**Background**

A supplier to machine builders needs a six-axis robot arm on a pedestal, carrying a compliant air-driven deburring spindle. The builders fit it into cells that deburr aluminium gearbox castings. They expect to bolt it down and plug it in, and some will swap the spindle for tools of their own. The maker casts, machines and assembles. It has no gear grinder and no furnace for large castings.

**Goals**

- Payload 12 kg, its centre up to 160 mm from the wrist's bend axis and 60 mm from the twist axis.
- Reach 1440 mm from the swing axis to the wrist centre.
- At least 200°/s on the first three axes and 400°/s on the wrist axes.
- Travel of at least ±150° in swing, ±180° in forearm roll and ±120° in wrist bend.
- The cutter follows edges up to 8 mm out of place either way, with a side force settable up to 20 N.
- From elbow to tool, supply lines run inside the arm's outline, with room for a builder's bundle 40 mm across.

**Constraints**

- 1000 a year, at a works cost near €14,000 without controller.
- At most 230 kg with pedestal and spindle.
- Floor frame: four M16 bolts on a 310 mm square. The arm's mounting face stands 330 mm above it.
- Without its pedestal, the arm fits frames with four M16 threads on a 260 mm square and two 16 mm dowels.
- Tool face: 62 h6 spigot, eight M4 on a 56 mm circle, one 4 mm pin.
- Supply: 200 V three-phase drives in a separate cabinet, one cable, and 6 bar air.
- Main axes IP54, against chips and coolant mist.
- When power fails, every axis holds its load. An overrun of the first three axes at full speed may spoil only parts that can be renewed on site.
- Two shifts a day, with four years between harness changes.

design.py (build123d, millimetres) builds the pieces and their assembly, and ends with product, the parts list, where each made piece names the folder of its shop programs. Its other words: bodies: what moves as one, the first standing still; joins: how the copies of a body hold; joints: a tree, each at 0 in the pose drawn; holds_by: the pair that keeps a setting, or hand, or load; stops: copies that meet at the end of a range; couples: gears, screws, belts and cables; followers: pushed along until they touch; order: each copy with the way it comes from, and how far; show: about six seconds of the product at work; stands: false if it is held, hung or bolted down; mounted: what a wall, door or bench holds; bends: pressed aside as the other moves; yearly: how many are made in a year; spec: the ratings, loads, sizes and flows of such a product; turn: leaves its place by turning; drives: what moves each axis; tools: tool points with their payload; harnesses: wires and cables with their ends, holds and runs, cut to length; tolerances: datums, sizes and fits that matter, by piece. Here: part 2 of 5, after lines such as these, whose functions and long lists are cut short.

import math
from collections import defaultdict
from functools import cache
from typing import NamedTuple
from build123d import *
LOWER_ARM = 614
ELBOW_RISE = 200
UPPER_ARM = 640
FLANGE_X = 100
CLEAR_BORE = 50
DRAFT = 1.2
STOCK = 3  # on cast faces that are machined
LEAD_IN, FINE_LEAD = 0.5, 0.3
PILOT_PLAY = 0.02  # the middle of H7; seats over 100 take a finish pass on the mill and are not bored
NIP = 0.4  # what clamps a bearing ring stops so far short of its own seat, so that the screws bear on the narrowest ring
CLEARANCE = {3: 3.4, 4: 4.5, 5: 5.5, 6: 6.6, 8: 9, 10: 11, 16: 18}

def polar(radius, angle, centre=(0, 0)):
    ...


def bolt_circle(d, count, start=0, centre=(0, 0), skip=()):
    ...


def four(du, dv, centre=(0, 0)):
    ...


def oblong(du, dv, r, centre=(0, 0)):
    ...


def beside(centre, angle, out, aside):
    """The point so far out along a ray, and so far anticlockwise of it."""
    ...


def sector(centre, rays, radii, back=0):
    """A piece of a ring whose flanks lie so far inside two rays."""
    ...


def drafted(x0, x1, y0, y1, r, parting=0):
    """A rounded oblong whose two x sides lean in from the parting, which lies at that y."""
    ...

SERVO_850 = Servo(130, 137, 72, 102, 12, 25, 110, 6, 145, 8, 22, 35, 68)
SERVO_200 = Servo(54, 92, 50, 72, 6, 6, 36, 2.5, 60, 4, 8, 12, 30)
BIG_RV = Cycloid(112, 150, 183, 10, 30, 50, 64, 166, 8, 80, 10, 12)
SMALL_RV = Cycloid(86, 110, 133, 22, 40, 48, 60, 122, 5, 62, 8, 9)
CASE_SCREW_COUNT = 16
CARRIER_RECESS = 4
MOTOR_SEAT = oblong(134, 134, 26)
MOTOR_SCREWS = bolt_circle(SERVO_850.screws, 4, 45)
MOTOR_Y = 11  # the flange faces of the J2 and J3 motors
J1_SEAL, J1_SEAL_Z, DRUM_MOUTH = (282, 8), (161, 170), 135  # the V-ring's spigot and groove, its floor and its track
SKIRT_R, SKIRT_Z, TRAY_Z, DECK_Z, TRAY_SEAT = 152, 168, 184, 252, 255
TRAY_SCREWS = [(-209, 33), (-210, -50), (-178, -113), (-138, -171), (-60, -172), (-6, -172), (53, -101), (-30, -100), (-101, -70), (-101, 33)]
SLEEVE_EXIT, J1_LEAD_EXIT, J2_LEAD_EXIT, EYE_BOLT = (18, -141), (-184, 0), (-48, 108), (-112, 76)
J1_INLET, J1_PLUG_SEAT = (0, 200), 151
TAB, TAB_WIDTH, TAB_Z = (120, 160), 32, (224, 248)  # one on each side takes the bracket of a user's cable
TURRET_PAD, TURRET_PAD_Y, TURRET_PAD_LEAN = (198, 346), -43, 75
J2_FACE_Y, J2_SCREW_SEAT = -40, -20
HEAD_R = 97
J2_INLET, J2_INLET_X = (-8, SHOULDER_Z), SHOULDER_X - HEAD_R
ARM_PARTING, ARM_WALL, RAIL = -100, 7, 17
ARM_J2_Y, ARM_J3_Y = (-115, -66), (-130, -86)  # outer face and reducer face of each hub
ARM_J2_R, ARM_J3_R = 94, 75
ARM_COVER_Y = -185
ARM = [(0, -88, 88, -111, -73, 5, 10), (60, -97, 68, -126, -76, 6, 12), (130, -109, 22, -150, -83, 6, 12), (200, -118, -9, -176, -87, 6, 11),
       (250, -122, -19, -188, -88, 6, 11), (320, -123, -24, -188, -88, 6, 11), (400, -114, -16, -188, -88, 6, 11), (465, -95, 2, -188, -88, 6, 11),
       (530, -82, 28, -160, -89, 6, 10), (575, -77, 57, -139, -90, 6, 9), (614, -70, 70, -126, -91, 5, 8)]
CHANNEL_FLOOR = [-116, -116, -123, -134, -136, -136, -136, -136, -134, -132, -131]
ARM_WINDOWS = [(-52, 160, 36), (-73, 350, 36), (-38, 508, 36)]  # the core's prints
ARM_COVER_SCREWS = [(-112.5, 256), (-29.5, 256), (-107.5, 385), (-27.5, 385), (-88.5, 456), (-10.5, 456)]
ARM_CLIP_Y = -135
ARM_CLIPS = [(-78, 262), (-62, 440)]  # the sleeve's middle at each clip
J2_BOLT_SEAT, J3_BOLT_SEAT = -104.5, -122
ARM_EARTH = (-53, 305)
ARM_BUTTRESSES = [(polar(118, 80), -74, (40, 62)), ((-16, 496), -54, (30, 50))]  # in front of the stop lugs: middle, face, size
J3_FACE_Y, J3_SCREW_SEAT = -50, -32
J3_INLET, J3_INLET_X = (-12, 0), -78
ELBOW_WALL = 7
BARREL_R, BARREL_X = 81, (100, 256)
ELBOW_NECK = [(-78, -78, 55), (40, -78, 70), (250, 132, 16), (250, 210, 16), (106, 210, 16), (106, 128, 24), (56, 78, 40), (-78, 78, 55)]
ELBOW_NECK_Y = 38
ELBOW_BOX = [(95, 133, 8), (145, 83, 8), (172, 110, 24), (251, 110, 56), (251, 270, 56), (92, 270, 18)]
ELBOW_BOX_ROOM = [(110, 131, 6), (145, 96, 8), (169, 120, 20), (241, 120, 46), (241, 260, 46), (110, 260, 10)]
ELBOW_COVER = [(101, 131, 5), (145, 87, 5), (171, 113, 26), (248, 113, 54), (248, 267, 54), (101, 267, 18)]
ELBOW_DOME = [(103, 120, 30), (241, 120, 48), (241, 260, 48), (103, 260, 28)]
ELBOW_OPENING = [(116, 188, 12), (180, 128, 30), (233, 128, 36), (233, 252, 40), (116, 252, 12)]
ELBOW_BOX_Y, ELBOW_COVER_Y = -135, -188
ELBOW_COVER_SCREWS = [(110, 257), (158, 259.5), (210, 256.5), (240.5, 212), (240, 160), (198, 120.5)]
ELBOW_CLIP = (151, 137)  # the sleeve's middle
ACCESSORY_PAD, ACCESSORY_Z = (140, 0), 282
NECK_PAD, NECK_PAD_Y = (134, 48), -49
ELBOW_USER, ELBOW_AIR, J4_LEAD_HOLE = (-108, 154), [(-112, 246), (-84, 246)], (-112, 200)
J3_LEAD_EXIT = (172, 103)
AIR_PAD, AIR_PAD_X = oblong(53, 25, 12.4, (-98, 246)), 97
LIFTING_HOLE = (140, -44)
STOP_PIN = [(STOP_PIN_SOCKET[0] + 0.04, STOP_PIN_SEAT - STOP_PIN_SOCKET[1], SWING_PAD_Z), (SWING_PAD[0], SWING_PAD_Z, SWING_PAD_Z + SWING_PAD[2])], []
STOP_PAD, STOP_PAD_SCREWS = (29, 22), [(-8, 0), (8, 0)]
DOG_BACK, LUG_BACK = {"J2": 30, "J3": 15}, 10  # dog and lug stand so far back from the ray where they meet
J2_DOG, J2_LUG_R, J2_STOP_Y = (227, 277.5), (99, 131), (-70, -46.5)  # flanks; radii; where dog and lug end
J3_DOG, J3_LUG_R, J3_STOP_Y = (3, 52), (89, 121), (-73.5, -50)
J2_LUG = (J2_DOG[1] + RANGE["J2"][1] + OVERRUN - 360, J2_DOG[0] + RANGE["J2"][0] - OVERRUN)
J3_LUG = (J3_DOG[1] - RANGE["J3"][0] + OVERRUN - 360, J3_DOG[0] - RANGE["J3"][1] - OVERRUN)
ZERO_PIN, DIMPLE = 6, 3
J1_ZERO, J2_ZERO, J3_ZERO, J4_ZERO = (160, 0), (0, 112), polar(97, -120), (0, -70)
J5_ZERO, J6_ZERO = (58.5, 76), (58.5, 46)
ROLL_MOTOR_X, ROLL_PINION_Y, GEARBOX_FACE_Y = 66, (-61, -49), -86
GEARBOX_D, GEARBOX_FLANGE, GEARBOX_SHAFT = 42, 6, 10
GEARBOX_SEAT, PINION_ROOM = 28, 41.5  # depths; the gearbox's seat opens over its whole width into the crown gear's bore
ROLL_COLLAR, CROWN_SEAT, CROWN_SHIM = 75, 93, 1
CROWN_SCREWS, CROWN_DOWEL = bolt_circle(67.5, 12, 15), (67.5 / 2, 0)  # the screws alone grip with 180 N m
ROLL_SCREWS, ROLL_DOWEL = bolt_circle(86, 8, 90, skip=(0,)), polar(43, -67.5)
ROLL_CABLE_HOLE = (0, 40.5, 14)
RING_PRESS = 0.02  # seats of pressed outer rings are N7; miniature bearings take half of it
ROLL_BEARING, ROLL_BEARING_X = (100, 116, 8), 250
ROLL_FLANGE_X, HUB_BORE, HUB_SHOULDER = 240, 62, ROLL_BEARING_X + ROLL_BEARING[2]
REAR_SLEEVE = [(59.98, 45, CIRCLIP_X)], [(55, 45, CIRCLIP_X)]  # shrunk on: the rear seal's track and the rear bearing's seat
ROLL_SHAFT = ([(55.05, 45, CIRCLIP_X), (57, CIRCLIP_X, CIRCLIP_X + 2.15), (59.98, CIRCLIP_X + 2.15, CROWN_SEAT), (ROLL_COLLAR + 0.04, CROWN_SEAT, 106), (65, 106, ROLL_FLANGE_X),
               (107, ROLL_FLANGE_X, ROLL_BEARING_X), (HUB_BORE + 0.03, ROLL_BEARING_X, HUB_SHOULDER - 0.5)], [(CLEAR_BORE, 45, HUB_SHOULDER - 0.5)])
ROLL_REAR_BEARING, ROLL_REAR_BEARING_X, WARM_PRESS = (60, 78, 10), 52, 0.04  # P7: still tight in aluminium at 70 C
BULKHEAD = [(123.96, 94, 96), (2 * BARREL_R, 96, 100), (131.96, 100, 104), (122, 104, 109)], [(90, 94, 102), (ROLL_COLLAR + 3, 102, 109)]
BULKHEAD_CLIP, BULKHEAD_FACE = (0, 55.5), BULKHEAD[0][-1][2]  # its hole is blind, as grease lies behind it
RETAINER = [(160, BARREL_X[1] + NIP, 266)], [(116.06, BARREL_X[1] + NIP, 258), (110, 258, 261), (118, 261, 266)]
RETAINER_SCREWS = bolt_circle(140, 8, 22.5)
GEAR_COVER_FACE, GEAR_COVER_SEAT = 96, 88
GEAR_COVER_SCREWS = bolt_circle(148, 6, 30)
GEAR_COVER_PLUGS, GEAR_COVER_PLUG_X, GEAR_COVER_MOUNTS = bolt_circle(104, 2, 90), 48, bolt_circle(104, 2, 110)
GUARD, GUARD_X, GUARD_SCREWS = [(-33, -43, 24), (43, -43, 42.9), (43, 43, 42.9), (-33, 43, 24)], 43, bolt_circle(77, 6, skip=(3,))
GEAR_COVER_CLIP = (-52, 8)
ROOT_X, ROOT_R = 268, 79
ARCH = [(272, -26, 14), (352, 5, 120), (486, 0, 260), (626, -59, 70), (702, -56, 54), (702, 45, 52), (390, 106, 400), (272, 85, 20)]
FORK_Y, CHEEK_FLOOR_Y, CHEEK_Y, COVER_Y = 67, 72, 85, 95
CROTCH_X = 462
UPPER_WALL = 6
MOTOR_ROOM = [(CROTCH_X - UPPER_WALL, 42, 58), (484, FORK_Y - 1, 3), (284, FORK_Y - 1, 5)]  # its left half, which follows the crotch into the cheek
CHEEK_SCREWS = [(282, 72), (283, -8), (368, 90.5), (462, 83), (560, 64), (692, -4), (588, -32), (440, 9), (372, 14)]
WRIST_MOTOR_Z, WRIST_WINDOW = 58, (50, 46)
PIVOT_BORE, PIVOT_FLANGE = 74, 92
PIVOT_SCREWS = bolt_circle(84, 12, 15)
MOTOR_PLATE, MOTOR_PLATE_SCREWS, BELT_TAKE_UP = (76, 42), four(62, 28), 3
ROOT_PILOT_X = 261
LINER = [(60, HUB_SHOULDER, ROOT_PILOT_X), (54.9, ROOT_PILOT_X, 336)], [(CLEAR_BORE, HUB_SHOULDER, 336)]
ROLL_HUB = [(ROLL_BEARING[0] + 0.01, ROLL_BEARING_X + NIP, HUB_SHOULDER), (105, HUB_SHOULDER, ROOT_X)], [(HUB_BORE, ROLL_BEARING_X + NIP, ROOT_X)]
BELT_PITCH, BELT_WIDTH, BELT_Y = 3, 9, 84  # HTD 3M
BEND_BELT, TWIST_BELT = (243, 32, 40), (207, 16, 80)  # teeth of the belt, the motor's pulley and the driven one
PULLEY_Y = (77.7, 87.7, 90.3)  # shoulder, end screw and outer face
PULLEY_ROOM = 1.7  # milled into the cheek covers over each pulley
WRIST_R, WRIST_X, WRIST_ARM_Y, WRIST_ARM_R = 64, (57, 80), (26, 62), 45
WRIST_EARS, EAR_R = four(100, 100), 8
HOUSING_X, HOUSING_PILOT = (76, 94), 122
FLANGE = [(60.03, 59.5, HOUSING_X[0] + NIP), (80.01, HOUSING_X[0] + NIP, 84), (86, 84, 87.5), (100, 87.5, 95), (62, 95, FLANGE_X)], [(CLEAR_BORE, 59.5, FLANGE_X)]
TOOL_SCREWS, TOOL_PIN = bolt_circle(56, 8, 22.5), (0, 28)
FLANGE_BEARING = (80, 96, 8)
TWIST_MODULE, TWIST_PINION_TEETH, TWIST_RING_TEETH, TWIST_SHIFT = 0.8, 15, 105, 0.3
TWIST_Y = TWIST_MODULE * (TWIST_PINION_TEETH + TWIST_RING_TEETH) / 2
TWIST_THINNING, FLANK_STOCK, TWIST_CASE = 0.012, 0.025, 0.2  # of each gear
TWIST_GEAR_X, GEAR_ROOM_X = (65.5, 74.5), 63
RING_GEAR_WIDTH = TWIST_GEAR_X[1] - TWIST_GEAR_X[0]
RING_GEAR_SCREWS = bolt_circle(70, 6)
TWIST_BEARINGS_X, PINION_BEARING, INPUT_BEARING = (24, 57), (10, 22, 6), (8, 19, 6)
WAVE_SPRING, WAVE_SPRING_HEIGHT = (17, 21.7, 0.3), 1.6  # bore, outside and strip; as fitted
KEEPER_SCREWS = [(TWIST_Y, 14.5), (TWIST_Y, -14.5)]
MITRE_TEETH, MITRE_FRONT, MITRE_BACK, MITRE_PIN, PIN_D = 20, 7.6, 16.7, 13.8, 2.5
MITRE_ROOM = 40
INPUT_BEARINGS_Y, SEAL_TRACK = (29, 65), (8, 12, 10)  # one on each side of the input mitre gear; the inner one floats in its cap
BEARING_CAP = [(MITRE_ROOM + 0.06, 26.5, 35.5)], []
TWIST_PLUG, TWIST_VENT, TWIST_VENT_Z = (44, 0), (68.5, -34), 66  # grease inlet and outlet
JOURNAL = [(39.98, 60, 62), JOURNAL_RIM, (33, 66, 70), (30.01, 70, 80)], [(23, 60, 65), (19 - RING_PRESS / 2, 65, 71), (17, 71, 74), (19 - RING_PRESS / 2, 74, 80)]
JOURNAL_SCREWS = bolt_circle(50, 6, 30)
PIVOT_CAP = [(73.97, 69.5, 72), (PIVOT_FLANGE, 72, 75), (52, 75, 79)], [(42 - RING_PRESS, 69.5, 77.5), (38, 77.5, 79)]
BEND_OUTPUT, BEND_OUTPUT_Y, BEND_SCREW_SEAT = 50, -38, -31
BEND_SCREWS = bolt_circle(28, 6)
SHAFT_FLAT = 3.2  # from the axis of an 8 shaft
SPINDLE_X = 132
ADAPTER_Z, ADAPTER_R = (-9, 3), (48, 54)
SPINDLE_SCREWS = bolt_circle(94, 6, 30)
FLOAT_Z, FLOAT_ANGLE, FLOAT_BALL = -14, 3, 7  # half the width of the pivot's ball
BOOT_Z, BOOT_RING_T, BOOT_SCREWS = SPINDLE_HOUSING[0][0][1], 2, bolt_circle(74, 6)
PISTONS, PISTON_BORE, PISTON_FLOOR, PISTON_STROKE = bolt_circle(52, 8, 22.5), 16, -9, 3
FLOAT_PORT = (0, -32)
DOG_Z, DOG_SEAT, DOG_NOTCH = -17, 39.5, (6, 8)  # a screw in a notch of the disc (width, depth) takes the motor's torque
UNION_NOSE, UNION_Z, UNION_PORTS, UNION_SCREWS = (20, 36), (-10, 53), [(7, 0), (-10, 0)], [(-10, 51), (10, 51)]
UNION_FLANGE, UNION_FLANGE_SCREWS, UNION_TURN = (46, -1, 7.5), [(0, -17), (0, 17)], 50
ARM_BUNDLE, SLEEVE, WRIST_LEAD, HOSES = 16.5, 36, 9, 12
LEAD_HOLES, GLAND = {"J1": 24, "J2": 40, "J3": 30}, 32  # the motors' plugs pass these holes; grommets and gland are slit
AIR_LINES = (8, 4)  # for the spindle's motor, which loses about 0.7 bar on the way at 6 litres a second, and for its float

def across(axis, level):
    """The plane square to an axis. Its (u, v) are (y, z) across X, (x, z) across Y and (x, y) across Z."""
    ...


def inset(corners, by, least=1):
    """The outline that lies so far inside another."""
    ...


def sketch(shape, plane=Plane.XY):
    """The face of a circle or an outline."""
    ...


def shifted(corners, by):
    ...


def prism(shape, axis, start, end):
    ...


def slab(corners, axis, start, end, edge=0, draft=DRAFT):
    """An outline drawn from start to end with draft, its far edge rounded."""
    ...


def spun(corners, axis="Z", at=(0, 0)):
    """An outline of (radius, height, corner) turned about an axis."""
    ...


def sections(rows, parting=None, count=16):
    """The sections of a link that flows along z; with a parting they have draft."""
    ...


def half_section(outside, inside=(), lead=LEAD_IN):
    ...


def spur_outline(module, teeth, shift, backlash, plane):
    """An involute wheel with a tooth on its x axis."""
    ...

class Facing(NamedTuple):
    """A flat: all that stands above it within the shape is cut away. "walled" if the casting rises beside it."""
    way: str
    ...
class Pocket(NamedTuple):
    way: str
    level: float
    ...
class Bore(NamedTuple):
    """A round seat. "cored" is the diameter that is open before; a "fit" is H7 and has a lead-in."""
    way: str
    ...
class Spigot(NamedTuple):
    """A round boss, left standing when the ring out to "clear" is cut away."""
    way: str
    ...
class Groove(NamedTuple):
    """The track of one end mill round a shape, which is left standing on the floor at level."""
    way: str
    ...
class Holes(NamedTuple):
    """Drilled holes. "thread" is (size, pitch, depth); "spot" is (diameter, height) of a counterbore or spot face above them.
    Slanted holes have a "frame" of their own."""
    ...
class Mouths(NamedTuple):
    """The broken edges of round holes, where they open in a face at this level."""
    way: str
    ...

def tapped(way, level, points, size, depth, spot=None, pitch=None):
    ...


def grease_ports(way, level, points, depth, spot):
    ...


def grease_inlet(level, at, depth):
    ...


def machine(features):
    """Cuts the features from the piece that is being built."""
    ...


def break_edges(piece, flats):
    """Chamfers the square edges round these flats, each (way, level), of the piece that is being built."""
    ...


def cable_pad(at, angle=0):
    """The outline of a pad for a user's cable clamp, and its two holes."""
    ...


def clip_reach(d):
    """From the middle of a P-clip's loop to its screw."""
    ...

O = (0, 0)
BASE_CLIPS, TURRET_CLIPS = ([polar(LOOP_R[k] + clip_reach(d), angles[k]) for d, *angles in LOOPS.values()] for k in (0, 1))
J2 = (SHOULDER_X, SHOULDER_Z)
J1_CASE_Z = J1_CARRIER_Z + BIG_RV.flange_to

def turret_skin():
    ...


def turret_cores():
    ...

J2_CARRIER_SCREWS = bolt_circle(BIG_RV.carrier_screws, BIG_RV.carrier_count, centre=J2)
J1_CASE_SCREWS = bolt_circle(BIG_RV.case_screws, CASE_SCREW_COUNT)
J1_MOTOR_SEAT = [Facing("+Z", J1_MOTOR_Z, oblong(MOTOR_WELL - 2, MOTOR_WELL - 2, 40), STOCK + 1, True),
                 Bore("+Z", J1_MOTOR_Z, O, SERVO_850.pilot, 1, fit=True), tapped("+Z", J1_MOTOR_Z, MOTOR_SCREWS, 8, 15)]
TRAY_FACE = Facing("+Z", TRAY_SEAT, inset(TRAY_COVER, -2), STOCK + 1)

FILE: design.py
TURRET_FEATURES = [
    Facing("-Z", J1_CASE_Z, (0, 0, 192), STOCK + 1),
    Bore("-Z", J1_CASE_Z, O, BIG_RV.case + PILOT_PLAY, 22, 118, True),
    tapped("-Z", J1_CASE_Z, J1_CASE_SCREWS, 8, 18),
    tapped("-Z", SKIRT_Z, TURRET_CLIPS, 5, 11),
    Groove("-Z", J1_SEAL_Z[1], (*O, J1_SEAL[0] - 4), 16, 3),  # the V-ring's track, right across the skirt's edge
    Holes("-Z", SKIRT_Z - 1, [J1_ZERO], ZERO_PIN, 28, reamed=True),
    TRAY_FACE,
    Facing("+Z", TRAY_SEAT, (*EYE_BOLT, 34), STOCK + 1, True),
    *J1_MOTOR_SEAT,
    Bore("-Z", 174, O, SERVO_850.pilot + 2, 33, 102),
    Bore("-Z", 207, O, SERVO_850.pilot + PILOT_PLAY, 12, 102),
    tapped("+Z", TRAY_SEAT, TRAY_SCREWS, 5, 9),
    tapped("+Z", TRAY_SEAT, [EYE_BOLT], 10, 19),
    Bore("+Z", DECK_Z, J2_LEAD_EXIT, LEAD_HOLES["J2"], 9),
    Facing("-Y", J2_FACE_Y, (*J2, 2 * HEAD_R - 4), STOCK + 1, True),
    Bore("-Y", J2_FACE_Y, J2, BIG_RV.carrier + PILOT_PLAY, CARRIER_RECESS, fit=True),
    Bore("-Y", J2_FACE_Y + CARRIER_RECESS, J2, 42, 20),
    Holes("-Y", J2_FACE_Y + CARRIER_RECESS, J2_CARRIER_SCREWS, CLEARANCE[10], 21),
    Holes("-Y", J2_FACE_Y - 1, shifted([J2_ZERO], J2), ZERO_PIN, 52, reamed=True),
    Facing("+Y", MOTOR_Y, shifted(MOTOR_SEAT, J2), STOCK + 1, True),
    Bore("+Y", MOTOR_Y, J2, SERVO_850.pilot + PILOT_PLAY, 7, 92, True),
    Bore("+Y", MOTOR_Y - 7, J2, 100, MOTOR_Y - 7 - J2_SCREW_SEAT, 42),
    tapped("+Y", MOTOR_Y, shifted(MOTOR_SCREWS, J2), 8, 15),
    grease_ports("+Y", J1_PLUG_SEAT, [J1_INLET], 10, 4),
]
TURRET_JIG_HOLES = [Holes("+Y", J1_PLUG_SEAT - 13, [J1_INLET], 6.5, 86), grease_inlet(J2_INLET_X, J2_INLET, 49), tapped("+Z", TAB_Z[1] - 3, [TAB, (TAB[0], -TAB[1])], 8, 21),
                    tapped("-Y", TURRET_PAD_Y, cable_pad(TURRET_PAD, TURRET_PAD_LEAN)[1], 4, 6)]
TURRET_RIMS = [("-Z", J1_SEAL_Z[1]), ("+Z", TRAY_SEAT)]


def make_turret():
    with BuildPart() as turret:
        add(turret_skin())
        for core in turret_cores():
            add(core, mode=Mode.SUBTRACT)
        machine(TURRET_FEATURES + TURRET_JIG_HOLES)
        break_edges(turret, TURRET_RIMS)
    return turret.part


J3 = (0, LOWER_ARM)
ARM_CLIP_SCREWS = shifted(ARM_CLIPS, (clip_reach(SLEEVE), 0))


def arm_hub(r, outer, face, room, depth, at):
    """A hub of the lower arm, with the hollow in which its reducer's spur gears run."""
    face += STOCK
    return spun([(0, outer), (r - 1, outer, 4), (r, ARM_PARTING), (r - 1, face), (room + 1, face), (room, face - depth, 4), (0, face - depth)], "Y", at)


ARM_LUGS = [(O, J2_LUG, J2_LUG_R, J2_STOP_Y), (J3, J3_LUG, J3_LUG_R, J3_STOP_Y)]


def stop_pad_seat(centre, angle, side, radius, y):
    """On a drafted flank of one of the arm's lugs, with x outward."""
    lean = math.tan(math.radians(DRAFT))
    (x, z), out, off = beside(centre, angle, radius, side * (LUG_BACK + (y - ARM_PARTING) * lean)), polar(1, angle), polar(1, angle - side * 90)
    return Location(Plane((x, y, z), (out[0], 0, out[1]), (off[0], lean, off[1])))


STOP_PAD_SEATS = [stop_pad_seat(centre, angle, side, sum(radii) / 2, sum(ys) / 2) for centre, rays, radii, ys in ARM_LUGS for angle, side in zip(rays, (1, -1))]


@cache
def lower_arm_skin():
    channel = [(z, x0 + RAIL + 1, x1 - RAIL - 1, -200, floor, 1, 6) for (z, x0, x1, *_), floor in zip(ARM, CHANNEL_FLOOR)]
    with BuildPart() as skin:
        loft(sections(ARM, ARM_PARTING, 22))
        loft(sections(channel, count=22), mode=Mode.SUBTRACT)
        add([prism((*O, 140), "Y", -108, -60), prism((*J3, 104), "Y", -120, -60)], mode=Mode.SUBTRACT)
        add(arm_hub(ARM_J2_R, *ARM_J2_Y, 62, 45, O))
        add(arm_hub(ARM_J3_R, *ARM_J3_Y, 48, 33, J3))
        for outline, face in [*((sector(centre, rays, radii, LUG_BACK), ys[1]) for centre, rays, radii, ys in ARM_LUGS), *((oblong(*size, 5, at), face) for at, face, size in ARM_BUTTRESSES)]:
            add([slab(outline, "Y", ARM_PARTING, y) for y in (face, ARM_PARTING - 6)])
    return skin.part


@cache
def lower_arm_cores():
    w = ARM_WALL
    rows = [(z, x0 + w + 3, x1 - w - 3, floor + w, y1 - w, 4, 5) for (z, x0, x1, _, y1, *_), floor in zip(ARM, CHANNEL_FLOOR)]
    with BuildPart() as room:
        loft(sections(rows[2:-2], count=14))
        add([prism(oblong(50, 12, 5.5, (x + 19, z)), "Y", -140, ARM_CLIP_Y + 19) for x, z in (*ARM_CLIP_SCREWS, ARM_EARTH)], mode=Mode.SUBTRACT)  # tapped ribs, fed from the front rail
        add([spun([(0, -110), (d / 2, -110), (d / 2 - 3, -160), (0, -160)], "Y", (x, z)) for x, z, d in ARM_WINDOWS])
    return [room.part]


J2_CASE_SCREWS = bolt_circle(BIG_RV.case_screws, CASE_SCREW_COUNT, skip=(1, 2, 7))
J3_CASE_SCREWS = bolt_circle(SMALL_RV.case_screws, CASE_SCREW_COUNT, centre=J3, skip=(9, 13, 14, 15))
J2_PLUGS, J3_PLUGS = bolt_circle(80, 2, 90), bolt_circle(60, 2, 90, J3)
LOWER_ARM_FEATURES = [
    Facing("+Y", ARM_J2_Y[1], (0, 0, 2 * ARM_J2_R + 4), STOCK + 1, True),
    Facing("+Y", ARM_J3_Y[1], (*J3, 2 * ARM_J3_R + 4), STOCK + 1, True),
    Bore("+Y", ARM_J2_Y[1], O, BIG_RV.case + PILOT_PLAY, 22, 124, True),
    Bore("+Y", ARM_J3_Y[1], J3, SMALL_RV.case + PILOT_PLAY, 10, 96, True),
    Holes("+Y", J2_STOP_Y[1], [J2_ZERO], ZERO_PIN, 14, reamed=True),
    Holes("+Y", J3_STOP_Y[1], shifted([J3_ZERO], J3), ZERO_PIN, 14, reamed=True),
    Mouths("+Y", J2_STOP_Y[1], [J2_ZERO], ZERO_PIN),
    Mouths("+Y", J3_STOP_Y[1], shifted([J3_ZERO], J3), ZERO_PIN),
    Facing("-Y", ARM_COVER_Y, oblong(140, 300, 0, (-62, 355))),
    tapped("-Y", ARM_COVER_Y, ARM_COVER_SCREWS, 5, 11),
    Holes("-Y", J2_BOLT_SEAT, J2_CASE_SCREWS, CLEARANCE[8], 41, spot=(16, 32)),
    Holes("-Y", J3_BOLT_SEAT, J3_CASE_SCREWS, CLEARANCE[5], 38, spot=(11, 14)),
    grease_ports("-Y", ARM_J2_Y[0] + 1, J2_PLUGS, 10, 4),
    grease_ports("-Y", ARM_J3_Y[0] + 3, J3_PLUGS, 13.5, 6),
    *[Mouths("-Y", ARM_J2_Y[0] - rise, points, d)  # a hub's rim falls away from its face, and the arm rises from it
      for rise, points, d in ((-0.5, J2_CASE_SCREWS[5:] + J2_CASE_SCREWS[:1], 16), (1.6, J2_CASE_SCREWS[2:5], 16), (1, J2_PLUGS[:1], 14), (0, J2_PLUGS[1:], 14))],
    *[Mouths("-Y", ARM_J3_Y[0] - rise, points, d)
      for rise, points, d in ((0, J3_CASE_SCREWS[:9], 11), (2.1, J3_CASE_SCREWS[9:10], 11), (2.6, J3_CASE_SCREWS[10:], 11), (0, J3_PLUGS[:1], 14), (1.6, J3_PLUGS[1:], 14))],
    *[Facing("-Y", ARM_CLIP_Y, oblong(51, 24, 7, (x + 9.5, z)), 10, True) for x, z in ARM_CLIPS],
    Facing("-Y", ARM_CLIP_Y, oblong(16, 34, 7, (ARM_EARTH[0], ARM_EARTH[1] + 9)), 4, True),
]
LOWER_ARM_JIG_HOLES = [tapped("-Y", ARM_CLIP_Y, [*ARM_CLIP_SCREWS, ARM_EARTH], 5, 13), *(tapped("+Z", 0, STOP_PAD_SCREWS, 4, 9.5)._replace(frame=frame) for frame in STOP_PAD_SEATS)]
LOWER_ARM_RIMS = [("+Y", ARM_J2_Y[1]), ("+Y", ARM_J3_Y[1])]


def make_lower_arm():
    with BuildPart() as arm:
        add(lower_arm_skin())
        add(lower_arm_cores(), mode=Mode.SUBTRACT)
        machine(LOWER_ARM_FEATURES + LOWER_ARM_JIG_HOLES)
        break_edges(arm, LOWER_ARM_RIMS)
    return arm.part


J4 = (0, ELBOW_RISE)


@cache
def elbow_skin():
    back, front = BARREL_X[0] - STOCK, BARREL_X[1] + STOCK
    with BuildPart() as skin:
        add(slab(ELBOW_NECK, "Y", 0, ELBOW_NECK_Y, 12))
        add(prism([(-120, MOTOR_Y + STOCK, 0), (72, MOTOR_Y + STOCK, 4), (84, 60, 0), (-120, 60, 0)], "Z", -120, 125), mode=Mode.SUBTRACT)
        add(slab(ELBOW_NECK, "Y", 0, J3_FACE_Y + 4, 12))
        add(spun([(0, J3_FACE_Y - STOCK), (62, J3_FACE_Y - STOCK), (64, -30), (0, -30)], "Y"))
        add(slab(sector(O, J3_DOG, J3_LUG_R, DOG_BACK["J3"]), "Y", -30, J3_STOP_Y[0]))  # dog
        add([slab([(*beside(O, -120, out, aside), r) for out, aside, r in ((60, -18, 0), (105, -8, 7), (105, 8, 7), (60, 18, 0))], "Y", 0, y, 2) for y in (J3_FACE_Y + 6, 5)])  # zero lug
        add(slab(cable_pad(NECK_PAD)[0], "Y", -36, NECK_PAD_Y, 1))
        add(slab(ELBOW_BOX, "Y", 0, ELBOW_BOX_Y - STOCK))
        add(slab(ELBOW_BOX, "Y", 0, 10, 6))
        add(spun([(0, back - 3), (BARREL_R, back - 3), (BARREL_R, front + 3), (0, front + 3)], "X", J4) & prism(drafted(back - 1, front + 1, -90, 90, 0), "Z", 0, 300))
        for side in (-56, 56):  # accessory pad
            add(slab(oblong(52, 50, 7, (ACCESSORY_PAD[0], ACCESSORY_Z + STOCK - 25)), "Y", 0, side, 5))
    return skin.part


@cache
def elbow_cores():
    w, r = ELBOW_WALL, BARREL_R - ELBOW_WALL
    with BuildPart() as room:
        add(spun([(0, 45), (63, 62), (63, 116), (r, 122, 4), (r, 238, 6), (52, 238), (52, 290), (0, 304)], "X", J4))
        add(slab(ELBOW_BOX_ROOM, "Y", -25, ELBOW_BOX_Y + 12, 3))
        add(slab(ELBOW_OPENING, "Y", -100, ELBOW_BOX_Y - 35))
        neck = [(84, -22, 6), (232, 134, 10), (232, 170, 6), (121, 170, 6), (121, 122, 30), (84, 92, 10)]
        add([slab(neck, "Y", 0, ELBOW_NECK_Y - w, 4), slab(neck, "Y", 0, J3_FACE_Y + 4 + w, 4)])
        add(prism(oblong(46, 24, 8, (LIFTING_HOLE[0], LIFTING_HOLE[1] - 4)), "Z", ACCESSORY_Z - 26, ACCESSORY_Z), mode=Mode.SUBTRACT)
    return [room.part, spun([(0, J3_SCREW_SEAT + STOCK), (42, J3_SCREW_SEAT + STOCK, 3), (50, 40), (0, 40)], "Y")]


J3_CARRIER_SCREWS = bolt_circle(SMALL_RV.carrier_screws, SMALL_RV.carrier_count)
ACCESSORY_SCREWS = four(30, 92, ACCESSORY_PAD)
ELBOW_CLIP_SCREW = polar(clip_reach(SLEEVE), 135, ELBOW_CLIP)
ELBOW_FEATURES = [
    Facing("-Y", ELBOW_BOX_Y, oblong(166, 206, 0, (173, 179)), STOCK + 1),
    Facing("-Y", J3_FACE_Y, (0, 0, 132), STOCK + 1, True),
    Holes("-Y", J3_FACE_Y + 6, [J3_ZERO], ZERO_PIN, 52, reamed=True),
    Bore("-Y", J3_FACE_Y, O, SMALL_RV.carrier, CARRIER_RECESS, fit=True),
    Bore("-Y", J3_FACE_Y + CARRIER_RECESS, O, 42, 18),
    Holes("-Y", J3_FACE_Y + CARRIER_RECESS, J3_CARRIER_SCREWS, CLEARANCE[8], 18),
    tapped("-Y", ELBOW_BOX_Y, [*ELBOW_COVER_SCREWS, ELBOW_CLIP_SCREW], 5, 11),
    tapped("-Y", NECK_PAD_Y, cable_pad(NECK_PAD)[1], 4, 5)._replace(depth=6.5),
    Facing("+Y", MOTOR_Y, [(-100, -100, 26), (67, -100, 26), (67, 120, 26), (-100, 120, 26)], STOCK + 1, True),
    Bore("+Y", MOTOR_Y, O, SERVO_850.pilot + PILOT_PLAY, 7, 90, True),
    Facing("+Y", J3_SCREW_SEAT, (0, 0, 79), STOCK + 1, True),
    tapped("+Y", MOTOR_Y, MOTOR_SCREWS, 8, 16),
    Bore("+Y", ELBOW_NECK_Y, J3_LEAD_EXIT, LEAD_HOLES["J3"], 9),
    Facing("-X", BARREL_X[0], (*J4, 2 * BARREL_R + 3), 8.5, True),
    Facing("-X", BARREL_X[0], oblong(158, 114, 11, (-64, 175)), 8.5, True),
    Groove("-X", BARREL_X[0], AIR_PAD, 20, 8.5),
    Facing("-X", BARREL_X[0], oblong(124, 22, 10.5, (-88, 271)), 8.5, True),
    Facing("-X", AIR_PAD_X, inset(AIR_PAD, -1), 4, True),
    Bore("-X", BARREL_X[0], J4, 132, 5, 126, True),
    tapped("-X", BARREL_X[0], shifted(GEAR_COVER_SCREWS, J4), 5, 10),
    Holes("-X", BARREL_X[0], [J4_LEAD_HOLE], 24, 18),
    grease_inlet(J3_INLET_X, J3_INLET, 36),
    tapped("-X", BARREL_X[0], [ELBOW_USER], 20, 14, pitch=1),
    *[tapped("-X", AIR_PAD_X, [at], d + 8, 17, pitch=1) for at, d in zip(ELBOW_AIR, AIR_LINES)],
    Facing("+X", BARREL_X[1], (*J4, 2 * BARREL_R + 4)),
    Bore("+X", BARREL_X[1], J4, ROLL_BEARING[1], BARREL_X[1] - ROLL_BEARING_X, 104, True),
    Bore("+X", ROLL_BEARING_X, J4, 110, 13, 104),
    tapped("+X", BARREL_X[1], shifted(RETAINER_SCREWS, J4), 5, 13),
    Facing("+Z", ACCESSORY_Z, oblong(58, 120, 0, ACCESSORY_PAD), STOCK + 1),
    tapped("+Z", ACCESSORY_Z, ACCESSORY_SCREWS, 6, 14),
    tapped("+Z", ACCESSORY_Z, [LIFTING_HOLE], 10, 19)._replace(depth=22),
    Mouths("+Z", ACCESSORY_Z, ACCESSORY_SCREWS, 6),
    Mouths("+Z", ACCESSORY_Z, [LIFTING_HOLE], 10),
    Mouths("+Y", ELBOW_NECK_Y, [J3_LEAD_EXIT], LEAD_HOLES["J3"]),
]
ELBOW_RIMS = [("-Y", ELBOW_BOX_Y), ("-Y", J3_FACE_Y), ("+Y", MOTOR_Y), ("-X", AIR_PAD_X), ("+X", BARREL_X[1])]


def make_elbow_housing():
    with BuildPart() as elbow:
        add(elbow_skin())
        for core in elbow_cores():
            add(core, mode=Mode.SUBTRACT)
        machine(ELBOW_FEATURES)
        break_edges(elbow, ELBOW_RIMS)
    return elbow.part


ELBOW_COVER_RIM = ELBOW_BOX_Y + 2
ALONG_SLEEVE = Pos(ELBOW_CLIP[0], 0, ELBOW_CLIP[1]) * Rot(0, -45, 0)


def arch(r, height, rim):
    top = ELBOW_BOX_Y - height
    return [(rim, -r - 2, 0), (top, 1 - r, r - 0.5), (top, r - 1, r - 0.5), (rim, r + 2, 0)]


def spout(r, height, start, rim):
    """The hood under which the sleeve enters."""
    return ALONG_SLEEVE * slab(arch(r, height, rim), "X", 14, start, draft=0.3)


@cache
def elbow_cover_room():
    rim, wall = ELBOW_COVER_RIM, 4
    with BuildPart() as room:
        add(slab(inset(ELBOW_DOME, wall), "Y", rim + 1, ELBOW_COVER_Y + wall, 12, 10))
        add([spun([(0, rim + 2), (8.5, rim + 2), (10.5, ELBOW_COVER_Y), (0, ELBOW_COVER_Y)], "Y", at) for at in ELBOW_COVER_SCREWS], mode=Mode.SUBTRACT)
        add(spout(23.5, 46, -45, rim + 2))
    return room.part


@cache
def elbow_cover_skin():
    rim = ELBOW_COVER_RIM
    with BuildPart() as skin:
        add(spout(27.5, 50.5, -40, rim - 3) & ALONG_SLEEVE * prism([(-38, rim), (-34, ELBOW_COVER_Y), (20, ELBOW_COVER_Y), (20, rim)], "Z", -200, 200))
        add(slab(ELBOW_DOME, "Y", rim, ELBOW_COVER_Y, 16, 10))
        add(slab(ELBOW_COVER, "Y", rim, ELBOW_BOX_Y - 7.5, 1.5))
        add([spun([(0, ELBOW_BOX_Y - 7.5), (5.5, ELBOW_BOX_Y - 7.5), (6.5, ELBOW_COVER_Y - 1), (0, ELBOW_COVER_Y - 1)], "Y", at) for at in ELBOW_COVER_SCREWS], mode=Mode.SUBTRACT)
        add(elbow_cover_room(), mode=Mode.SUBTRACT)
    return skin.part


ELBOW_COVER_FEATURES = [
    Facing("+Y", ELBOW_BOX_Y, oblong(156, 198, 0, (174, 179)), STOCK),
    Holes("-Y", ELBOW_BOX_Y - 7, ELBOW_COVER_SCREWS, CLEARANCE[5], 8, spot=(10, 2)),
]


def make_elbow_cover():
    with BuildPart() as cover:
        add(elbow_cover_skin())
        machine(ELBOW_COVER_FEATURES)
    return cover.part


def gear_cover_room():
    return spun([(0, 38), (28.1, 38), (29, 64), (37, 64, 2), (38, 74), (44.5, 74, 1), (45.5, 59, 3), (57, 59, 4), (59, GEAR_COVER_FACE + 3), (0, GEAR_COVER_FACE + 3)], "X")


@cache
def gear_cover_skin():
    """Drawn about J4."""
    face = GEAR_COVER_FACE + 2
    with BuildPart() as skin:
        add(spun([(28, GUARD_X - 1.5), (43, GUARD_X - 1.5, 1), (44, 50, 2), (65, 50, 9), (67, GEAR_COVER_SEAT - 1, 2), (BARREL_R - 0.3, GEAR_COVER_SEAT - 1, 2), (BARREL_R, face), (28, face)], "X"))
        add(slab(oblong(56, 60, 7, (GEARBOX_FACE_Y - STOCK + 27, 0)), "X", face, 37, 4))
        add([spun([(0, GEAR_COVER_PLUG_X - 1), (8.5, GEAR_COVER_PLUG_X - 1, 1), (9.5, 57), (0, 57)], "X", at) for at in GEAR_COVER_PLUGS])
        add(gear_cover_room(), mode=Mode.SUBTRACT)
    return skin.part


ROLL_MOTOR_SCREWS = bolt_circle(SERVO_200.screws, 4, 45, (ROLL_MOTOR_X, 0))
GEAR_COVER_FEATURES = [
    Facing("+X", GEAR_COVER_FACE, oblong(180, 168, 0, (-5, 0)), STOCK),
    Bore("+X", GEAR_COVER_FACE, O, 124, 24, 74, True),
    Bore("+X", 72, O, ROLL_REAR_BEARING[1] - WARM_PRESS, 72 - ROLL_REAR_BEARING_X, 56, True),
    Bore("+X", ROLL_REAR_BEARING_X, O, 70, 6, 56, True),
    Bore("+X", 46, O, 62, 5, 56),
    Holes("-X", GEAR_COVER_SEAT, GEAR_COVER_SCREWS, CLEARANCE[5], 9, spot=(10, 3)),
    grease_ports("-X", GEAR_COVER_PLUG_X, GEAR_COVER_PLUGS, 14, 2),
    tapped("-X", 50, GEAR_COVER_MOUNTS, 4, 5)._replace(depth=6.5),
    Facing("-X", GUARD_X, inset(GUARD, -1), 7, True),
    tapped("-X", GUARD_X, GUARD_SCREWS, 3, 6)._replace(depth=7),
    tapped("-X", 37, [GEAR_COVER_CLIP], 5, 9),
    Facing("-Y", GEARBOX_FACE_Y, oblong(66, 66, 0, (ROLL_MOTOR_X + 1, 0))),
    Bore("-Y", GEARBOX_FACE_Y, (ROLL_MOTOR_X, 0), GEARBOX_D, GEARBOX_SEAT, fit=True),
    Bore("-Y", GEARBOX_FACE_Y + GEARBOX_SEAT, (ROLL_MOTOR_X, 0), 28, PINION_ROOM - GEARBOX_SEAT),
    tapped("-Y", GEARBOX_FACE_Y, ROLL_MOTOR_SCREWS, 4, 10),
]
GEAR_COVER_RIMS = [("+X", GEAR_COVER_FACE), ("-X", GUARD_X), ("-Y", GEARBOX_FACE_Y)]


def make_gear_cover():
    with BuildPart() as cover:
        add(gear_cover_skin())
        machine(GEAR_COVER_FEATURES)
        break_edges(cover, GEAR_COVER_RIMS)
    return cover.part


def belt_span(teeth, small, large):
    """The distance between the pulleys of an endless belt."""
    b = BELT_PITCH * (teeth - (small + large) / 2) / 4
    return b + math.sqrt(b * b - (BELT_PITCH * (large - small) / math.pi) ** 2 / 8)


J5 = (UPPER_ARM, 0)
BEND_MOTOR, TWIST_MOTOR = ((UPPER_ARM - math.sqrt(belt_span(*belt) ** 2 - WRIST_MOTOR_Z ** 2), WRIST_MOTOR_Z) for belt in (BEND_BELT, TWIST_BELT))
CHEEK_RIM = inset(ARCH, CHEEK_Y * math.tan(math.radians(DRAFT)))

def belt_room(rim, floor, edge):
    """The hollow of a cheek or its cover, between the bosses of the cover's screws."""
    with BuildPart() as room:
        add(slab(inset(CHEEK_RIM, 5.5), "Y", rim, floor, edge, 2))
        past = math.copysign(1, rim - floor)
        add([spun([(0, rim + past), (5, rim + past), (5.6, floor - past), (0, floor - past)], "Y", at) for at in CHEEK_SCREWS], mode=Mode.SUBTRACT)
    return room.part


@cache
def upper_arm_skin():
    with BuildPart() as skin:
        add(slab(ARCH, "Y", 0, CHEEK_Y + 2))
        add(belt_room(CHEEK_Y + 3, CHEEK_FLOOR_Y + 1.5, 2), mode=Mode.SUBTRACT)
        mirror(about=Plane.XZ)
        add(spun([(0, ROOT_PILOT_X - STOCK), (HUB_BORE / 2 + STOCK, ROOT_PILOT_X - STOCK), (HUB_BORE / 2 + STOCK + 1, ROOT_X - 2), (ROOT_R, ROOT_X - 2), (ROOT_R, 281, 8), (35, 338, 3), (0, 338)], "X"))
    return skin.part


@cache
def upper_arm_cores():
    w = UPPER_WALL
    with BuildPart() as fork:
        add(prism([(CROTCH_X, -FORK_Y, 52), (740, -FORK_Y, 0), (740, FORK_Y, 0), (CROTCH_X, FORK_Y, 52)], "Z", -90, 130))
        add(prism([(-28, -60, 0), (28, -60, 0), (28, 28, 27.9), (-28, 28, 27.9)], "X", 338, CROTCH_X + 20))  # open way for the tool's lines
        add(prism((0, 0, 49), "X", 225, 345))
        add([spun([(0, side * (FORK_Y - 3)), (5, side * (FORK_Y - 3), 1.5), (9, side * (FORK_Y + 1)), (0, side * (FORK_Y + 1))], "Y", CHEEK_SCREWS[4]) for side in (-1, 1)], mode=Mode.SUBTRACT)  # screw bosses
    with BuildPart() as room:
        extrude(sketch(inset(ARCH, w + 1.5), across("Y", -FORK_Y)), amount=2 * FORK_Y, dir=(0, 1, 0))
        add(prism([*MOTOR_ROOM, *((x, -y, r) for x, y, r in MOTOR_ROOM[::-1])], "Z", -10, 130), mode=Mode.INTERSECT)
        add(prism(oblong(100, 2 * CHEEK_Y, 0, (310, 0)), "Z", -20, 12), mode=Mode.SUBTRACT)  # the root stays solid
        add(prism((0, 0, 67), "X", 270, CROTCH_X), mode=Mode.SUBTRACT)
        for at in (BEND_MOTOR, TWIST_MOTOR):
            add([slab(oblong(*WRIST_WINDOW, 5, at), "Y", side * 60, side * 100) for side in (-1, 1)])
    return [fork.part, room.part]


def cheek_features(way, motor):
    s = int(way[0] + "1")
    return [
        Facing(way, s * CHEEK_Y, oblong(440, 176, 0, (487, 24)), STOCK),
        Facing(way, s * CHEEK_FLOOR_Y, (*J5, PIVOT_FLANGE + 1), 14, True),
        Facing(way, s * CHEEK_FLOOR_Y, oblong(MOTOR_PLATE[0] + 6, MOTOR_PLATE[1] + 4, 5.5, motor), STOCK, True),
        Bore(way, s * CHEEK_FLOOR_Y, J5, PIVOT_BORE, 6, fit=True),
        tapped(way, s * CHEEK_FLOOR_Y, shifted(PIVOT_SCREWS, J5), 3, 6.5),
        tapped(way, s * CHEEK_FLOOR_Y, shifted(MOTOR_PLATE_SCREWS, motor), 4, 8),
        tapped(way, s * CHEEK_Y, CHEEK_SCREWS, 4, 9),
    ]


UPPER_ARM_FEATURES = [
    *cheek_features("-Y", BEND_MOTOR),
    *cheek_features("+Y", TWIST_MOTOR),
    Facing("-X", ROOT_PILOT_X, (0, 0, 116), 2 * STOCK + 1),
    Spigot("-X", ROOT_PILOT_X, O, HUB_BORE - PILOT_PLAY, ROOT_X - ROOT_PILOT_X, 2 * ROOT_R + 4),
    Holes("-X", ROOT_X, [J4_ZERO], ZERO_PIN, 28, reamed=True),
    Holes("-X", ROOT_X, [ROLL_DOWEL], 6.1, 8),
    Bore("-X", ROOT_PILOT_X, O, 55, 78, 49),
    tapped("-X", ROOT_X, ROLL_SCREWS, 6, 14),
    Holes("-X", ROOT_X, [ROLL_CABLE_HOLE[:2]], ROLL_CABLE_HOLE[2], 17),
]
UPPER_ARM_JIG_HOLES = [Holes("+X", 701, [(J5_ZERO[1], z) for z in (-8, 0, 8)], DIMPLE, 3)]
UPPER_ARM_RIMS = [("-X", ROOT_X), ("+Y", CHEEK_Y), ("-Y", -CHEEK_Y)]


def make_upper_arm():
    with BuildPart() as arm:
        add(upper_arm_skin())
        for core in upper_arm_cores():
            add(core, mode=Mode.SUBTRACT)
        machine(UPPER_ARM_FEATURES + UPPER_ARM_JIG_HOLES)
        break_edges(arm, UPPER_ARM_RIMS)
    return arm.part


def cheek_cover_room(side):
    return belt_room(side * (CHEEK_Y - 3), side * (COVER_Y - 4), 1.5)


@cache
def cheek_cover_skin(side):
    with BuildPart() as skin:
        add(slab(CHEEK_RIM, "Y", side * (CHEEK_Y - 2), side * COVER_Y, 4, 3))
        add(cheek_cover_room(side), mode=Mode.SUBTRACT)
    return skin.part


def cheek_cover_features(side):
    out, back = ("+Y", "-Y")[::side]
    motor, (_, *teeth) = (TWIST_MOTOR, TWIST_BELT) if side > 0 else (BEND_MOTOR, BEND_BELT)
    return [Facing(back, side * CHEEK_Y, oblong(440, 176, 0, (487, 24)), STOCK),
            *(Facing(back, side * (PULLEY_Y[2] + PULLEY_ROOM), (*at, round(count * BELT_PITCH / math.pi) + room), STOCK, True) for at, count, room in zip((motor, J5), teeth, (12, 8))),
            Holes(out, side * (CHEEK_Y + 5), CHEEK_SCREWS, CLEARANCE[4], 6, spot=(8, 6)), Mouths(out, side * COVER_Y, CHEEK_SCREWS, 8)]


CHEEK_COVER_RIMS = {1: [("-Y", CHEEK_Y)], -1: [("+Y", -CHEEK_Y)]}  # left, right


def make_cheek_cover(side):
    with BuildPart() as cover:
        add(cheek_cover_skin(side))
        machine(cheek_cover_features(side))
        break_edges(cover, CHEEK_COVER_RIMS[side])
    return cover.part


def make_left_cheek_cover():
    return make_cheek_cover(1)


def make_right_cheek_cover():
    return make_cheek_cover(-1)


def wrist_outline():
    """A ring with an ear for each screw of the flange housing."""
    corners = []
    for quarter in range(0, 360, 90):
        corners += [(*polar(WRIST_R / math.cos(math.radians(27)), quarter), WRIST_R), (*polar(WRIST_R / math.cos(math.radians(7)), quarter + 34), 9),
                    (*polar(85, quarter + 45), EAR_R - 1), (*polar(WRIST_R / math.cos(math.radians(7)), quarter + 56), 9)]
    return corners


@cache
def wrist_body_skin():
    inner, outer = WRIST_ARM_Y
    arm = [(62, -53, 0), (62, 53, 0), (-WRIST_ARM_R, 41, 42), (-WRIST_ARM_R, -41, 42)]
    with BuildPart() as skin:
        extrude(sketch(arm, across("Y", 0)), amount=70, dir=(0, 1, 0))
        add(prism([(70, inner - 0.6), (70, outer + 3), (-50, outer + 1), (-50, inner + 1.6)], "Z", -60, 60), mode=Mode.INTERSECT)
        add(spun([(0, -60), (76, -60), (78, 20, 40), (WRIST_R - 2.5, WRIST_X[0] - 1), (WRIST_R - 2.5, 70), (0, 70)], "X"), mode=Mode.INTERSECT)
        mirror(about=Plane.XZ)
        add(slab(wrist_outline(), "X", WRIST_X[1] + 2, WRIST_X[0], 3))
        add(spun([(0, 40), (9.5, 40), (8.5, TWIST_VENT_Z + 1, 1), (0, TWIST_VENT_Z + 1)], "Z", TWIST_VENT))
    return skin.part


HOUSING_SEAT = Bore("+X", WRIST_X[1], O, HOUSING_PILOT, WRIST_X[1] - HOUSING_X[0], fit=True)
PINION_SEAT = Bore("+X", GEAR_ROOM_X, (TWIST_Y, 0), PINION_BEARING[1], GEAR_ROOM_X - TWIST_BEARINGS_X[0] + WAVE_SPRING_HEIGHT, 18, True)
WRIST_BODY_FEATURES = [
    Facing("+X", WRIST_X[1], oblong(136, 136, 0), STOCK),
    HOUSING_SEAT,
    Bore("+X", HOUSING_X[0], O, 89, HOUSING_X[0] - GEAR_ROOM_X),
    Pocket("+X", HOUSING_X[0], [(28, -20.5, 5.5), (54, -20.5, 5.5), (62.3, 0, 26), (54, 20.5, 5.5), (28, 20.5, 5.5)], HOUSING_X[0] - GEAR_ROOM_X),
    Bore("+X", GEAR_ROOM_X, O, 70, 4, fit=True),
    Bore("+X", GEAR_ROOM_X - 4, O, CLEAR_BORE + 1, 3),
    Holes("+X", GEAR_ROOM_X, [(TWIST_Y, 0)], 18, 52),
    PINION_SEAT,
    tapped("+X", GEAR_ROOM_X, KEEPER_SCREWS, 4, 9.5),
    Facing("-Y", -WRIST_ARM_Y[1], oblong(124, 140, 11, (-5.5, 0)), STOCK + 1, True),
    Bore("-Y", -WRIST_ARM_Y[1], O, PIVOT_BORE + 3, 21),
    Bore("-Y", BEND_OUTPUT_Y - 3, O, BEND_OUTPUT, 3, fit=True),
    Holes("-Y", BEND_OUTPUT_Y, BEND_SCREWS, CLEARANCE[5], 12),
    Facing("+Y", WRIST_ARM_Y[1], oblong(124, 140, 11, (-5.5, 0)), STOCK + 1, True),
    Bore("+Y", WRIST_ARM_Y[1], O, MITRE_ROOM, 37, fit=True),
    Bore("+Y", -WRIST_ARM_Y[0] + 1, O, 38, -WRIST_ARM_Y[0] + 1 - BEND_SCREW_SEAT),
    tapped("+Y", WRIST_ARM_Y[1], JOURNAL_SCREWS, 3, 7),
    grease_ports("-X", -WRIST_ARM_R + 3, [TWIST_PLUG], 10, 4)._replace(depth=24),
    grease_ports("+Z", TWIST_VENT_Z, [TWIST_VENT], 10, 2)._replace(depth=42),
    tapped("+X", WRIST_X[1], WRIST_EARS, 4, 12.5),
    tapped("-X", WRIST_X[0], UNION_SCREWS, 4, 8),
]
WRIST_BODY_RIMS = [("+X", WRIST_X[1]), ("-Y", -WRIST_ARM_Y[1]), ("+Y", WRIST_ARM_Y[1])]


def make_wrist_body():
    with BuildPart() as wrist:
        add(wrist_body_skin())
        machine(WRIST_BODY_FEATURES)
        break_edges(wrist, WRIST_BODY_RIMS)
    return wrist.part


# ======================================================================== turned and milled pieces
def turned(steps, features=(), lead=LEAD_IN):
    with BuildPart() as piece:
        revolve(half_section(*steps, lead=lead), Axis.Z)
        machine(features)
    return piece.part


def roll_holes(start, end):
    """For the screws of the upper arm, and the wrist lead."""
    return [Holes("+Z", end, ROLL_SCREWS, CLEARANCE[6], end - start + 1), Holes("+Z", end, [ROLL_CABLE_HOLE[:2]], ROLL_CABLE_HOLE[2], end - start + 1)]


ROLL_HUB_FEATURES = [*roll_holes(ROLL_BEARING_X, ROOT_X), Holes("+Z", ROOT_X, [ROLL_DOWEL], 6, ROOT_X - ROLL_BEARING_X + 1, reamed=True)]
ROLL_SHAFT_FEATURES = [
    *roll_holes(ROLL_FLANGE_X, ROLL_BEARING_X),
    Holes("+Z", ROLL_BEARING_X, [ROLL_DOWEL], 6.1, ROLL_BEARING_X - ROLL_FLANGE_X + 1),
    tapped("-Z", CROWN_SEAT, CROWN_SCREWS, 3, 8),
    Holes("-Z", CROWN_SEAT, [CROWN_DOWEL], 3, 8, reamed=True),
]


def make_roll_shaft():
    return turned(ROLL_SHAFT, ROLL_SHAFT_FEATURES)


def tip_diameter(module, teeth, shift):
    return round(module * (teeth + 2 + 2 * shift) - 0.05, 2)


BULKHEAD_FEATURES = [Holes("+Z", 100, GEAR_COVER_SCREWS, CLEARANCE[5], 5), tapped("+Z", BULKHEAD_FACE, [BULKHEAD_CLIP], 5, 9)]
RETAINER_FEATURES = [Holes("+Z", 260.5, RETAINER_SCREWS, CLEARANCE[5], 5, spot=(10, 5.5)), Holes("+Z", 266, [J4_ZERO], ZERO_PIN, 7, reamed=True)]
JOURNAL_FEATURES = [Holes("+Z", 66, JOURNAL_SCREWS, CLEARANCE[3], 5)]
PIVOT_CAP_FEATURES = [Holes("+Z", 75, PIVOT_SCREWS[::2], CLEARANCE[3], 4)]
BEARING_CAP_FEATURES = [Bore("+Z", BEARING_CAP[0][0][2], O, INPUT_BEARING[1] + PILOT_PLAY, INPUT_BEARING[2] + 1.2, fit=True)]  # it closes by 0.01 as the cap is pressed in


def make_bulkhead():
    return turned(BULKHEAD, BULKHEAD_FEATURES)


def make_roll_bearing_retainer():
    return turned(RETAINER, RETAINER_FEATURES)


def make_stop_pin():
    return turned(STOP_PIN, lead=1)


def make_bore_liner():
    return turned(LINER)


def make_roll_hub():
    return turned(ROLL_HUB, ROLL_HUB_FEATURES)


def make_rear_sleeve():
    return turned(REAR_SLEEVE)


def make_wrist_journal():
    return turned(JOURNAL, JOURNAL_FEATURES, FINE_LEAD)


def make_pivot_cap():
    return turned(PIVOT_CAP, PIVOT_CAP_FEATURES)


def make_bearing_cap():
    return turned(BEARING_CAP, BEARING_CAP_FEATURES)


INPUT_COLLAR = (10, INPUT_BEARINGS_Y[0] + INPUT_BEARING[2], TWIST_Y + MITRE_FRONT)  # the pulley's screw clamps track, bearing, shim and mitre gear against it
INPUT_SHAFT = [(8.01, INPUT_BEARINGS_Y[0], INPUT_COLLAR[1]), INPUT_COLLAR, (7.99, INPUT_COLLAR[2], PULLEY_Y[1] - 0.3)], []
INPUT_SHAFT_FEATURES = [
    tapped("+Z", PULLEY_Y[1] - 0.3, [O], 4, 9.5),
    Pocket("+Z", PULLEY_Y[1] - 0.3, oblong(8, 20, 3.5, (SHAFT_FLAT + 4, 0)), 7.6),
    Holes("+X", 4, [(0, TWIST_Y + MITRE_PIN)], PIN_D, 8),
]


def make_twist_input_shaft():
    return turned(INPUT_SHAFT, INPUT_SHAFT_FEATURES)


PINION_SHAFT = [(8, MITRE_FRONT, MITRE_BACK + 0.3), (10.01, MITRE_BACK + 0.3, GEAR_ROOM_X), (tip_diameter(TWIST_MODULE, TWIST_PINION_TEETH, TWIST_SHIFT), GEAR_ROOM_X, TWIST_GEAR_X[1] - 0.5)], []
PINION_SHAFT_FEATURES = [Holes("+X", 4, [(0, MITRE_PIN)], PIN_D, 8)]


def make_twist_pinion_shaft():
    with BuildPart() as shaft:
        revolve(half_section(*PINION_SHAFT, lead=FINE_LEAD), Axis.Z)
        extrude(spur_outline(TWIST_MODULE, TWIST_PINION_TEETH, TWIST_SHIFT, TWIST_THINNING, Plane.XY), TWIST_GEAR_X[1], dir=(0, 0, 1), mode=Mode.INTERSECT)
        machine(PINION_SHAFT_FEATURES)
    return shaft.part


SPACERS = {"mitre": (13.6, 10.1, TWIST_BEARINGS_X[0] - MITRE_BACK), "pinion": (13.6, 10.1, TWIST_BEARINGS_X[1] - TWIST_BEARINGS_X[0] - 6)}


def spacer_steps(which):
    outside, bore, length = SPACERS[which]
    return [(outside, 0, length)], [(bore, 0, length)]


def make_mitre_spacer():
    return turned(spacer_steps("mitre"), lead=FINE_LEAD)


def make_pinion_spacer():
    return turned(spacer_steps("pinion"), lead=FINE_LEAD)


RING_GEAR = [(tip_diameter(TWIST_MODULE, TWIST_RING_TEETH, -TWIST_SHIFT), 0, RING_GEAR_WIDTH)], [(60, 0, RING_GEAR_WIDTH)]
RING_GEAR_FEATURES = [Holes("+Z", RING_GEAR_WIDTH, RING_GEAR_SCREWS, CLEARANCE[3], RING_GEAR_WIDTH + 0.5)]


def make_twist_ring_gear():
    with BuildPart() as gear:
        revolve(half_section(*RING_GEAR, lead=FINE_LEAD), Axis.Z)
        extrude(spur_outline(TWIST_MODULE, TWIST_RING_TEETH, -TWIST_SHIFT, TWIST_THINNING, Plane.XY), RING_GEAR_WIDTH, dir=(0, 0, 1), mode=Mode.INTERSECT)
        machine(RING_GEAR_FEATURES)
    return gear.part


FLANGE_FEATURES = [
    tapped("+Z", FLANGE_X, TOOL_SCREWS, 4, 8),
    Holes("+Z", FLANGE_X, [TOOL_PIN], 4, 7, reamed=True),
    Holes("+Z", FLANGE[0][3][2], [(0, J6_ZERO[1])], DIMPLE, 0.5),
    tapped("-Z", HOUSING_X[0] + NIP, RING_GEAR_SCREWS, 3, 7.5),
]


def make_tool_flange():
    return turned(FLANGE, FLANGE_FEATURES, FINE_LEAD)


HOUSING_BACK = HOUSING_X[0] + NIP
HOUSING_FEATURES = [
    Spigot("-X", HOUSING_BACK, O, HOUSING_PILOT - PILOT_PLAY / 2, WRIST_X[1] - HOUSING_X[0], 166),
    Bore("-X", HOUSING_BACK, O, FLANGE_BEARING[1] - RING_PRESS, FLANGE_BEARING[2] - NIP, fit=True),
    Bore("-X", HOUSING_X[0] + FLANGE_BEARING[2], O, 90, 4),
    Bore("+X", HOUSING_X[1], O, 110, 7, fit=True),
    Spigot("+X", HOUSING_X[1], O, 2 * WRIST_R - 3, 2, 166),
    Holes("+X", HOUSING_X[1], [(J5_ZERO[0], 0), (0, J6_ZERO[0])], DIMPLE, 0.5),
    Holes("+X", HOUSING_X[1] - 5, WRIST_EARS, CLEARANCE[4], 12, spot=(8, 5)),
    Mouths("+X", HOUSING_X[1] - 2, WRIST_EARS, 8),
]
HOUSING_RIMS = [("-X", WRIST_X[1] + NIP), ("+X", HOUSING_X[1] - 2)]


def make_flange_housing():
    with BuildPart() as housing:
        extrude(sketch(wrist_outline(), across("X", HOUSING_BACK)), HOUSING_X[1] - HOUSING_BACK, dir=(1, 0, 0))
        machine(HOUSING_FEATURES)
        break_edges(housing, HOUSING_RIMS)
    return housing.part


SPINDLE = (SPINDLE_X, 0)
ADAPTER = [(-ADAPTER_R[0], -ADAPTER_R[0], 46), (SPINDLE_X + ADAPTER_R[1], -ADAPTER_R[1] - 1, 52), (SPINDLE_X + ADAPTER_R[1], ADAPTER_R[1] + 1, 52), (-ADAPTER_R[0], ADAPTER_R[0], 46)]
HOSE_CLIP = (72, -36)
ADAPTER_FEATURES = [
    Bore("+Z", ADAPTER_Z[1], O, 62, ADAPTER_Z[1], fit=True),
    Bore("+Z", ADAPTER_Z[1], SPINDLE, 80, 13, fit=True),
    Holes("-Z", ADAPTER_Z[0], TOOL_SCREWS, CLEARANCE[4], 9),
    Bore("+Z", 0, O, UNION_FLANGE[0], -UNION_FLANGE[1], fit=True),
    Pocket("+Z", UNION_FLANGE[1], [(*beside(O, UNION_TURN, u, v), r) for u, v, r in oblong(UNION_NOSE[1] + 1, UNION_NOSE[0] + 1, 8)], 9),
    Holes("-Z", ADAPTER_Z[0], [beside(O, UNION_TURN, *at) for at in UNION_FLANGE_SCREWS], CLEARANCE[4], 9),
    Holes("+Z", 0, [TOOL_PIN[::-1]], 4.1, 10),
    tapped("-Z", ADAPTER_Z[0], [*shifted(SPINDLE_SCREWS, SPINDLE), HOSE_CLIP], 5, 14),
]
ADAPTER_RIMS = [("-Z", ADAPTER_Z[0]), ("+Z", ADAPTER_Z[1])]


def make_tool_adapter():
    with BuildPart() as adapter:
        extrude(sketch(ADAPTER, across("Z", ADAPTER_Z[0])), ADAPTER_Z[1] - ADAPTER_Z[0], dir=(0, 0, 1))
        break_edges(adapter, ADAPTER_RIMS)
        machine(ADAPTER_FEATURES)
    return adapter.part


SPINDLE_HOUSING_FEATURES = [
    *[Bore("+Z", 3, at, PISTON_BORE, 3 - PISTON_FLOOR, fit=True) for at in PISTONS],
    Holes("+Z", PISTON_FLOOR, PISTONS, CLEARANCE[5], 3),
    Holes("+Z", 9, SPINDLE_SCREWS, CLEARANCE[5], 7),
    Groove("-Z", PISTON_FLOOR - 2, (*O, 43), 12, 10),
    tapped("-Z", BOOT_Z, BOOT_SCREWS, 3, 9),
    tapped("+Y", DOG_SEAT, [(0, DOG_Z)], 5, 8, (10, 1)),
]
FLOAT_DISC_FEATURES = [Pocket("+Z", FLOAT_Z, oblong(DOG_NOTCH[0], 16, 2, (0, 27)), DOG_NOTCH[1])]
SPINDLE_CAP_FEATURES = [Holes("+Z", 14, SPINDLE_SCREWS, CLEARANCE[5], 6), tapped("+Z", 29, [FLOAT_PORT], 5, 6), Holes("+Z", 20, [FLOAT_PORT], 2.2, 17)]
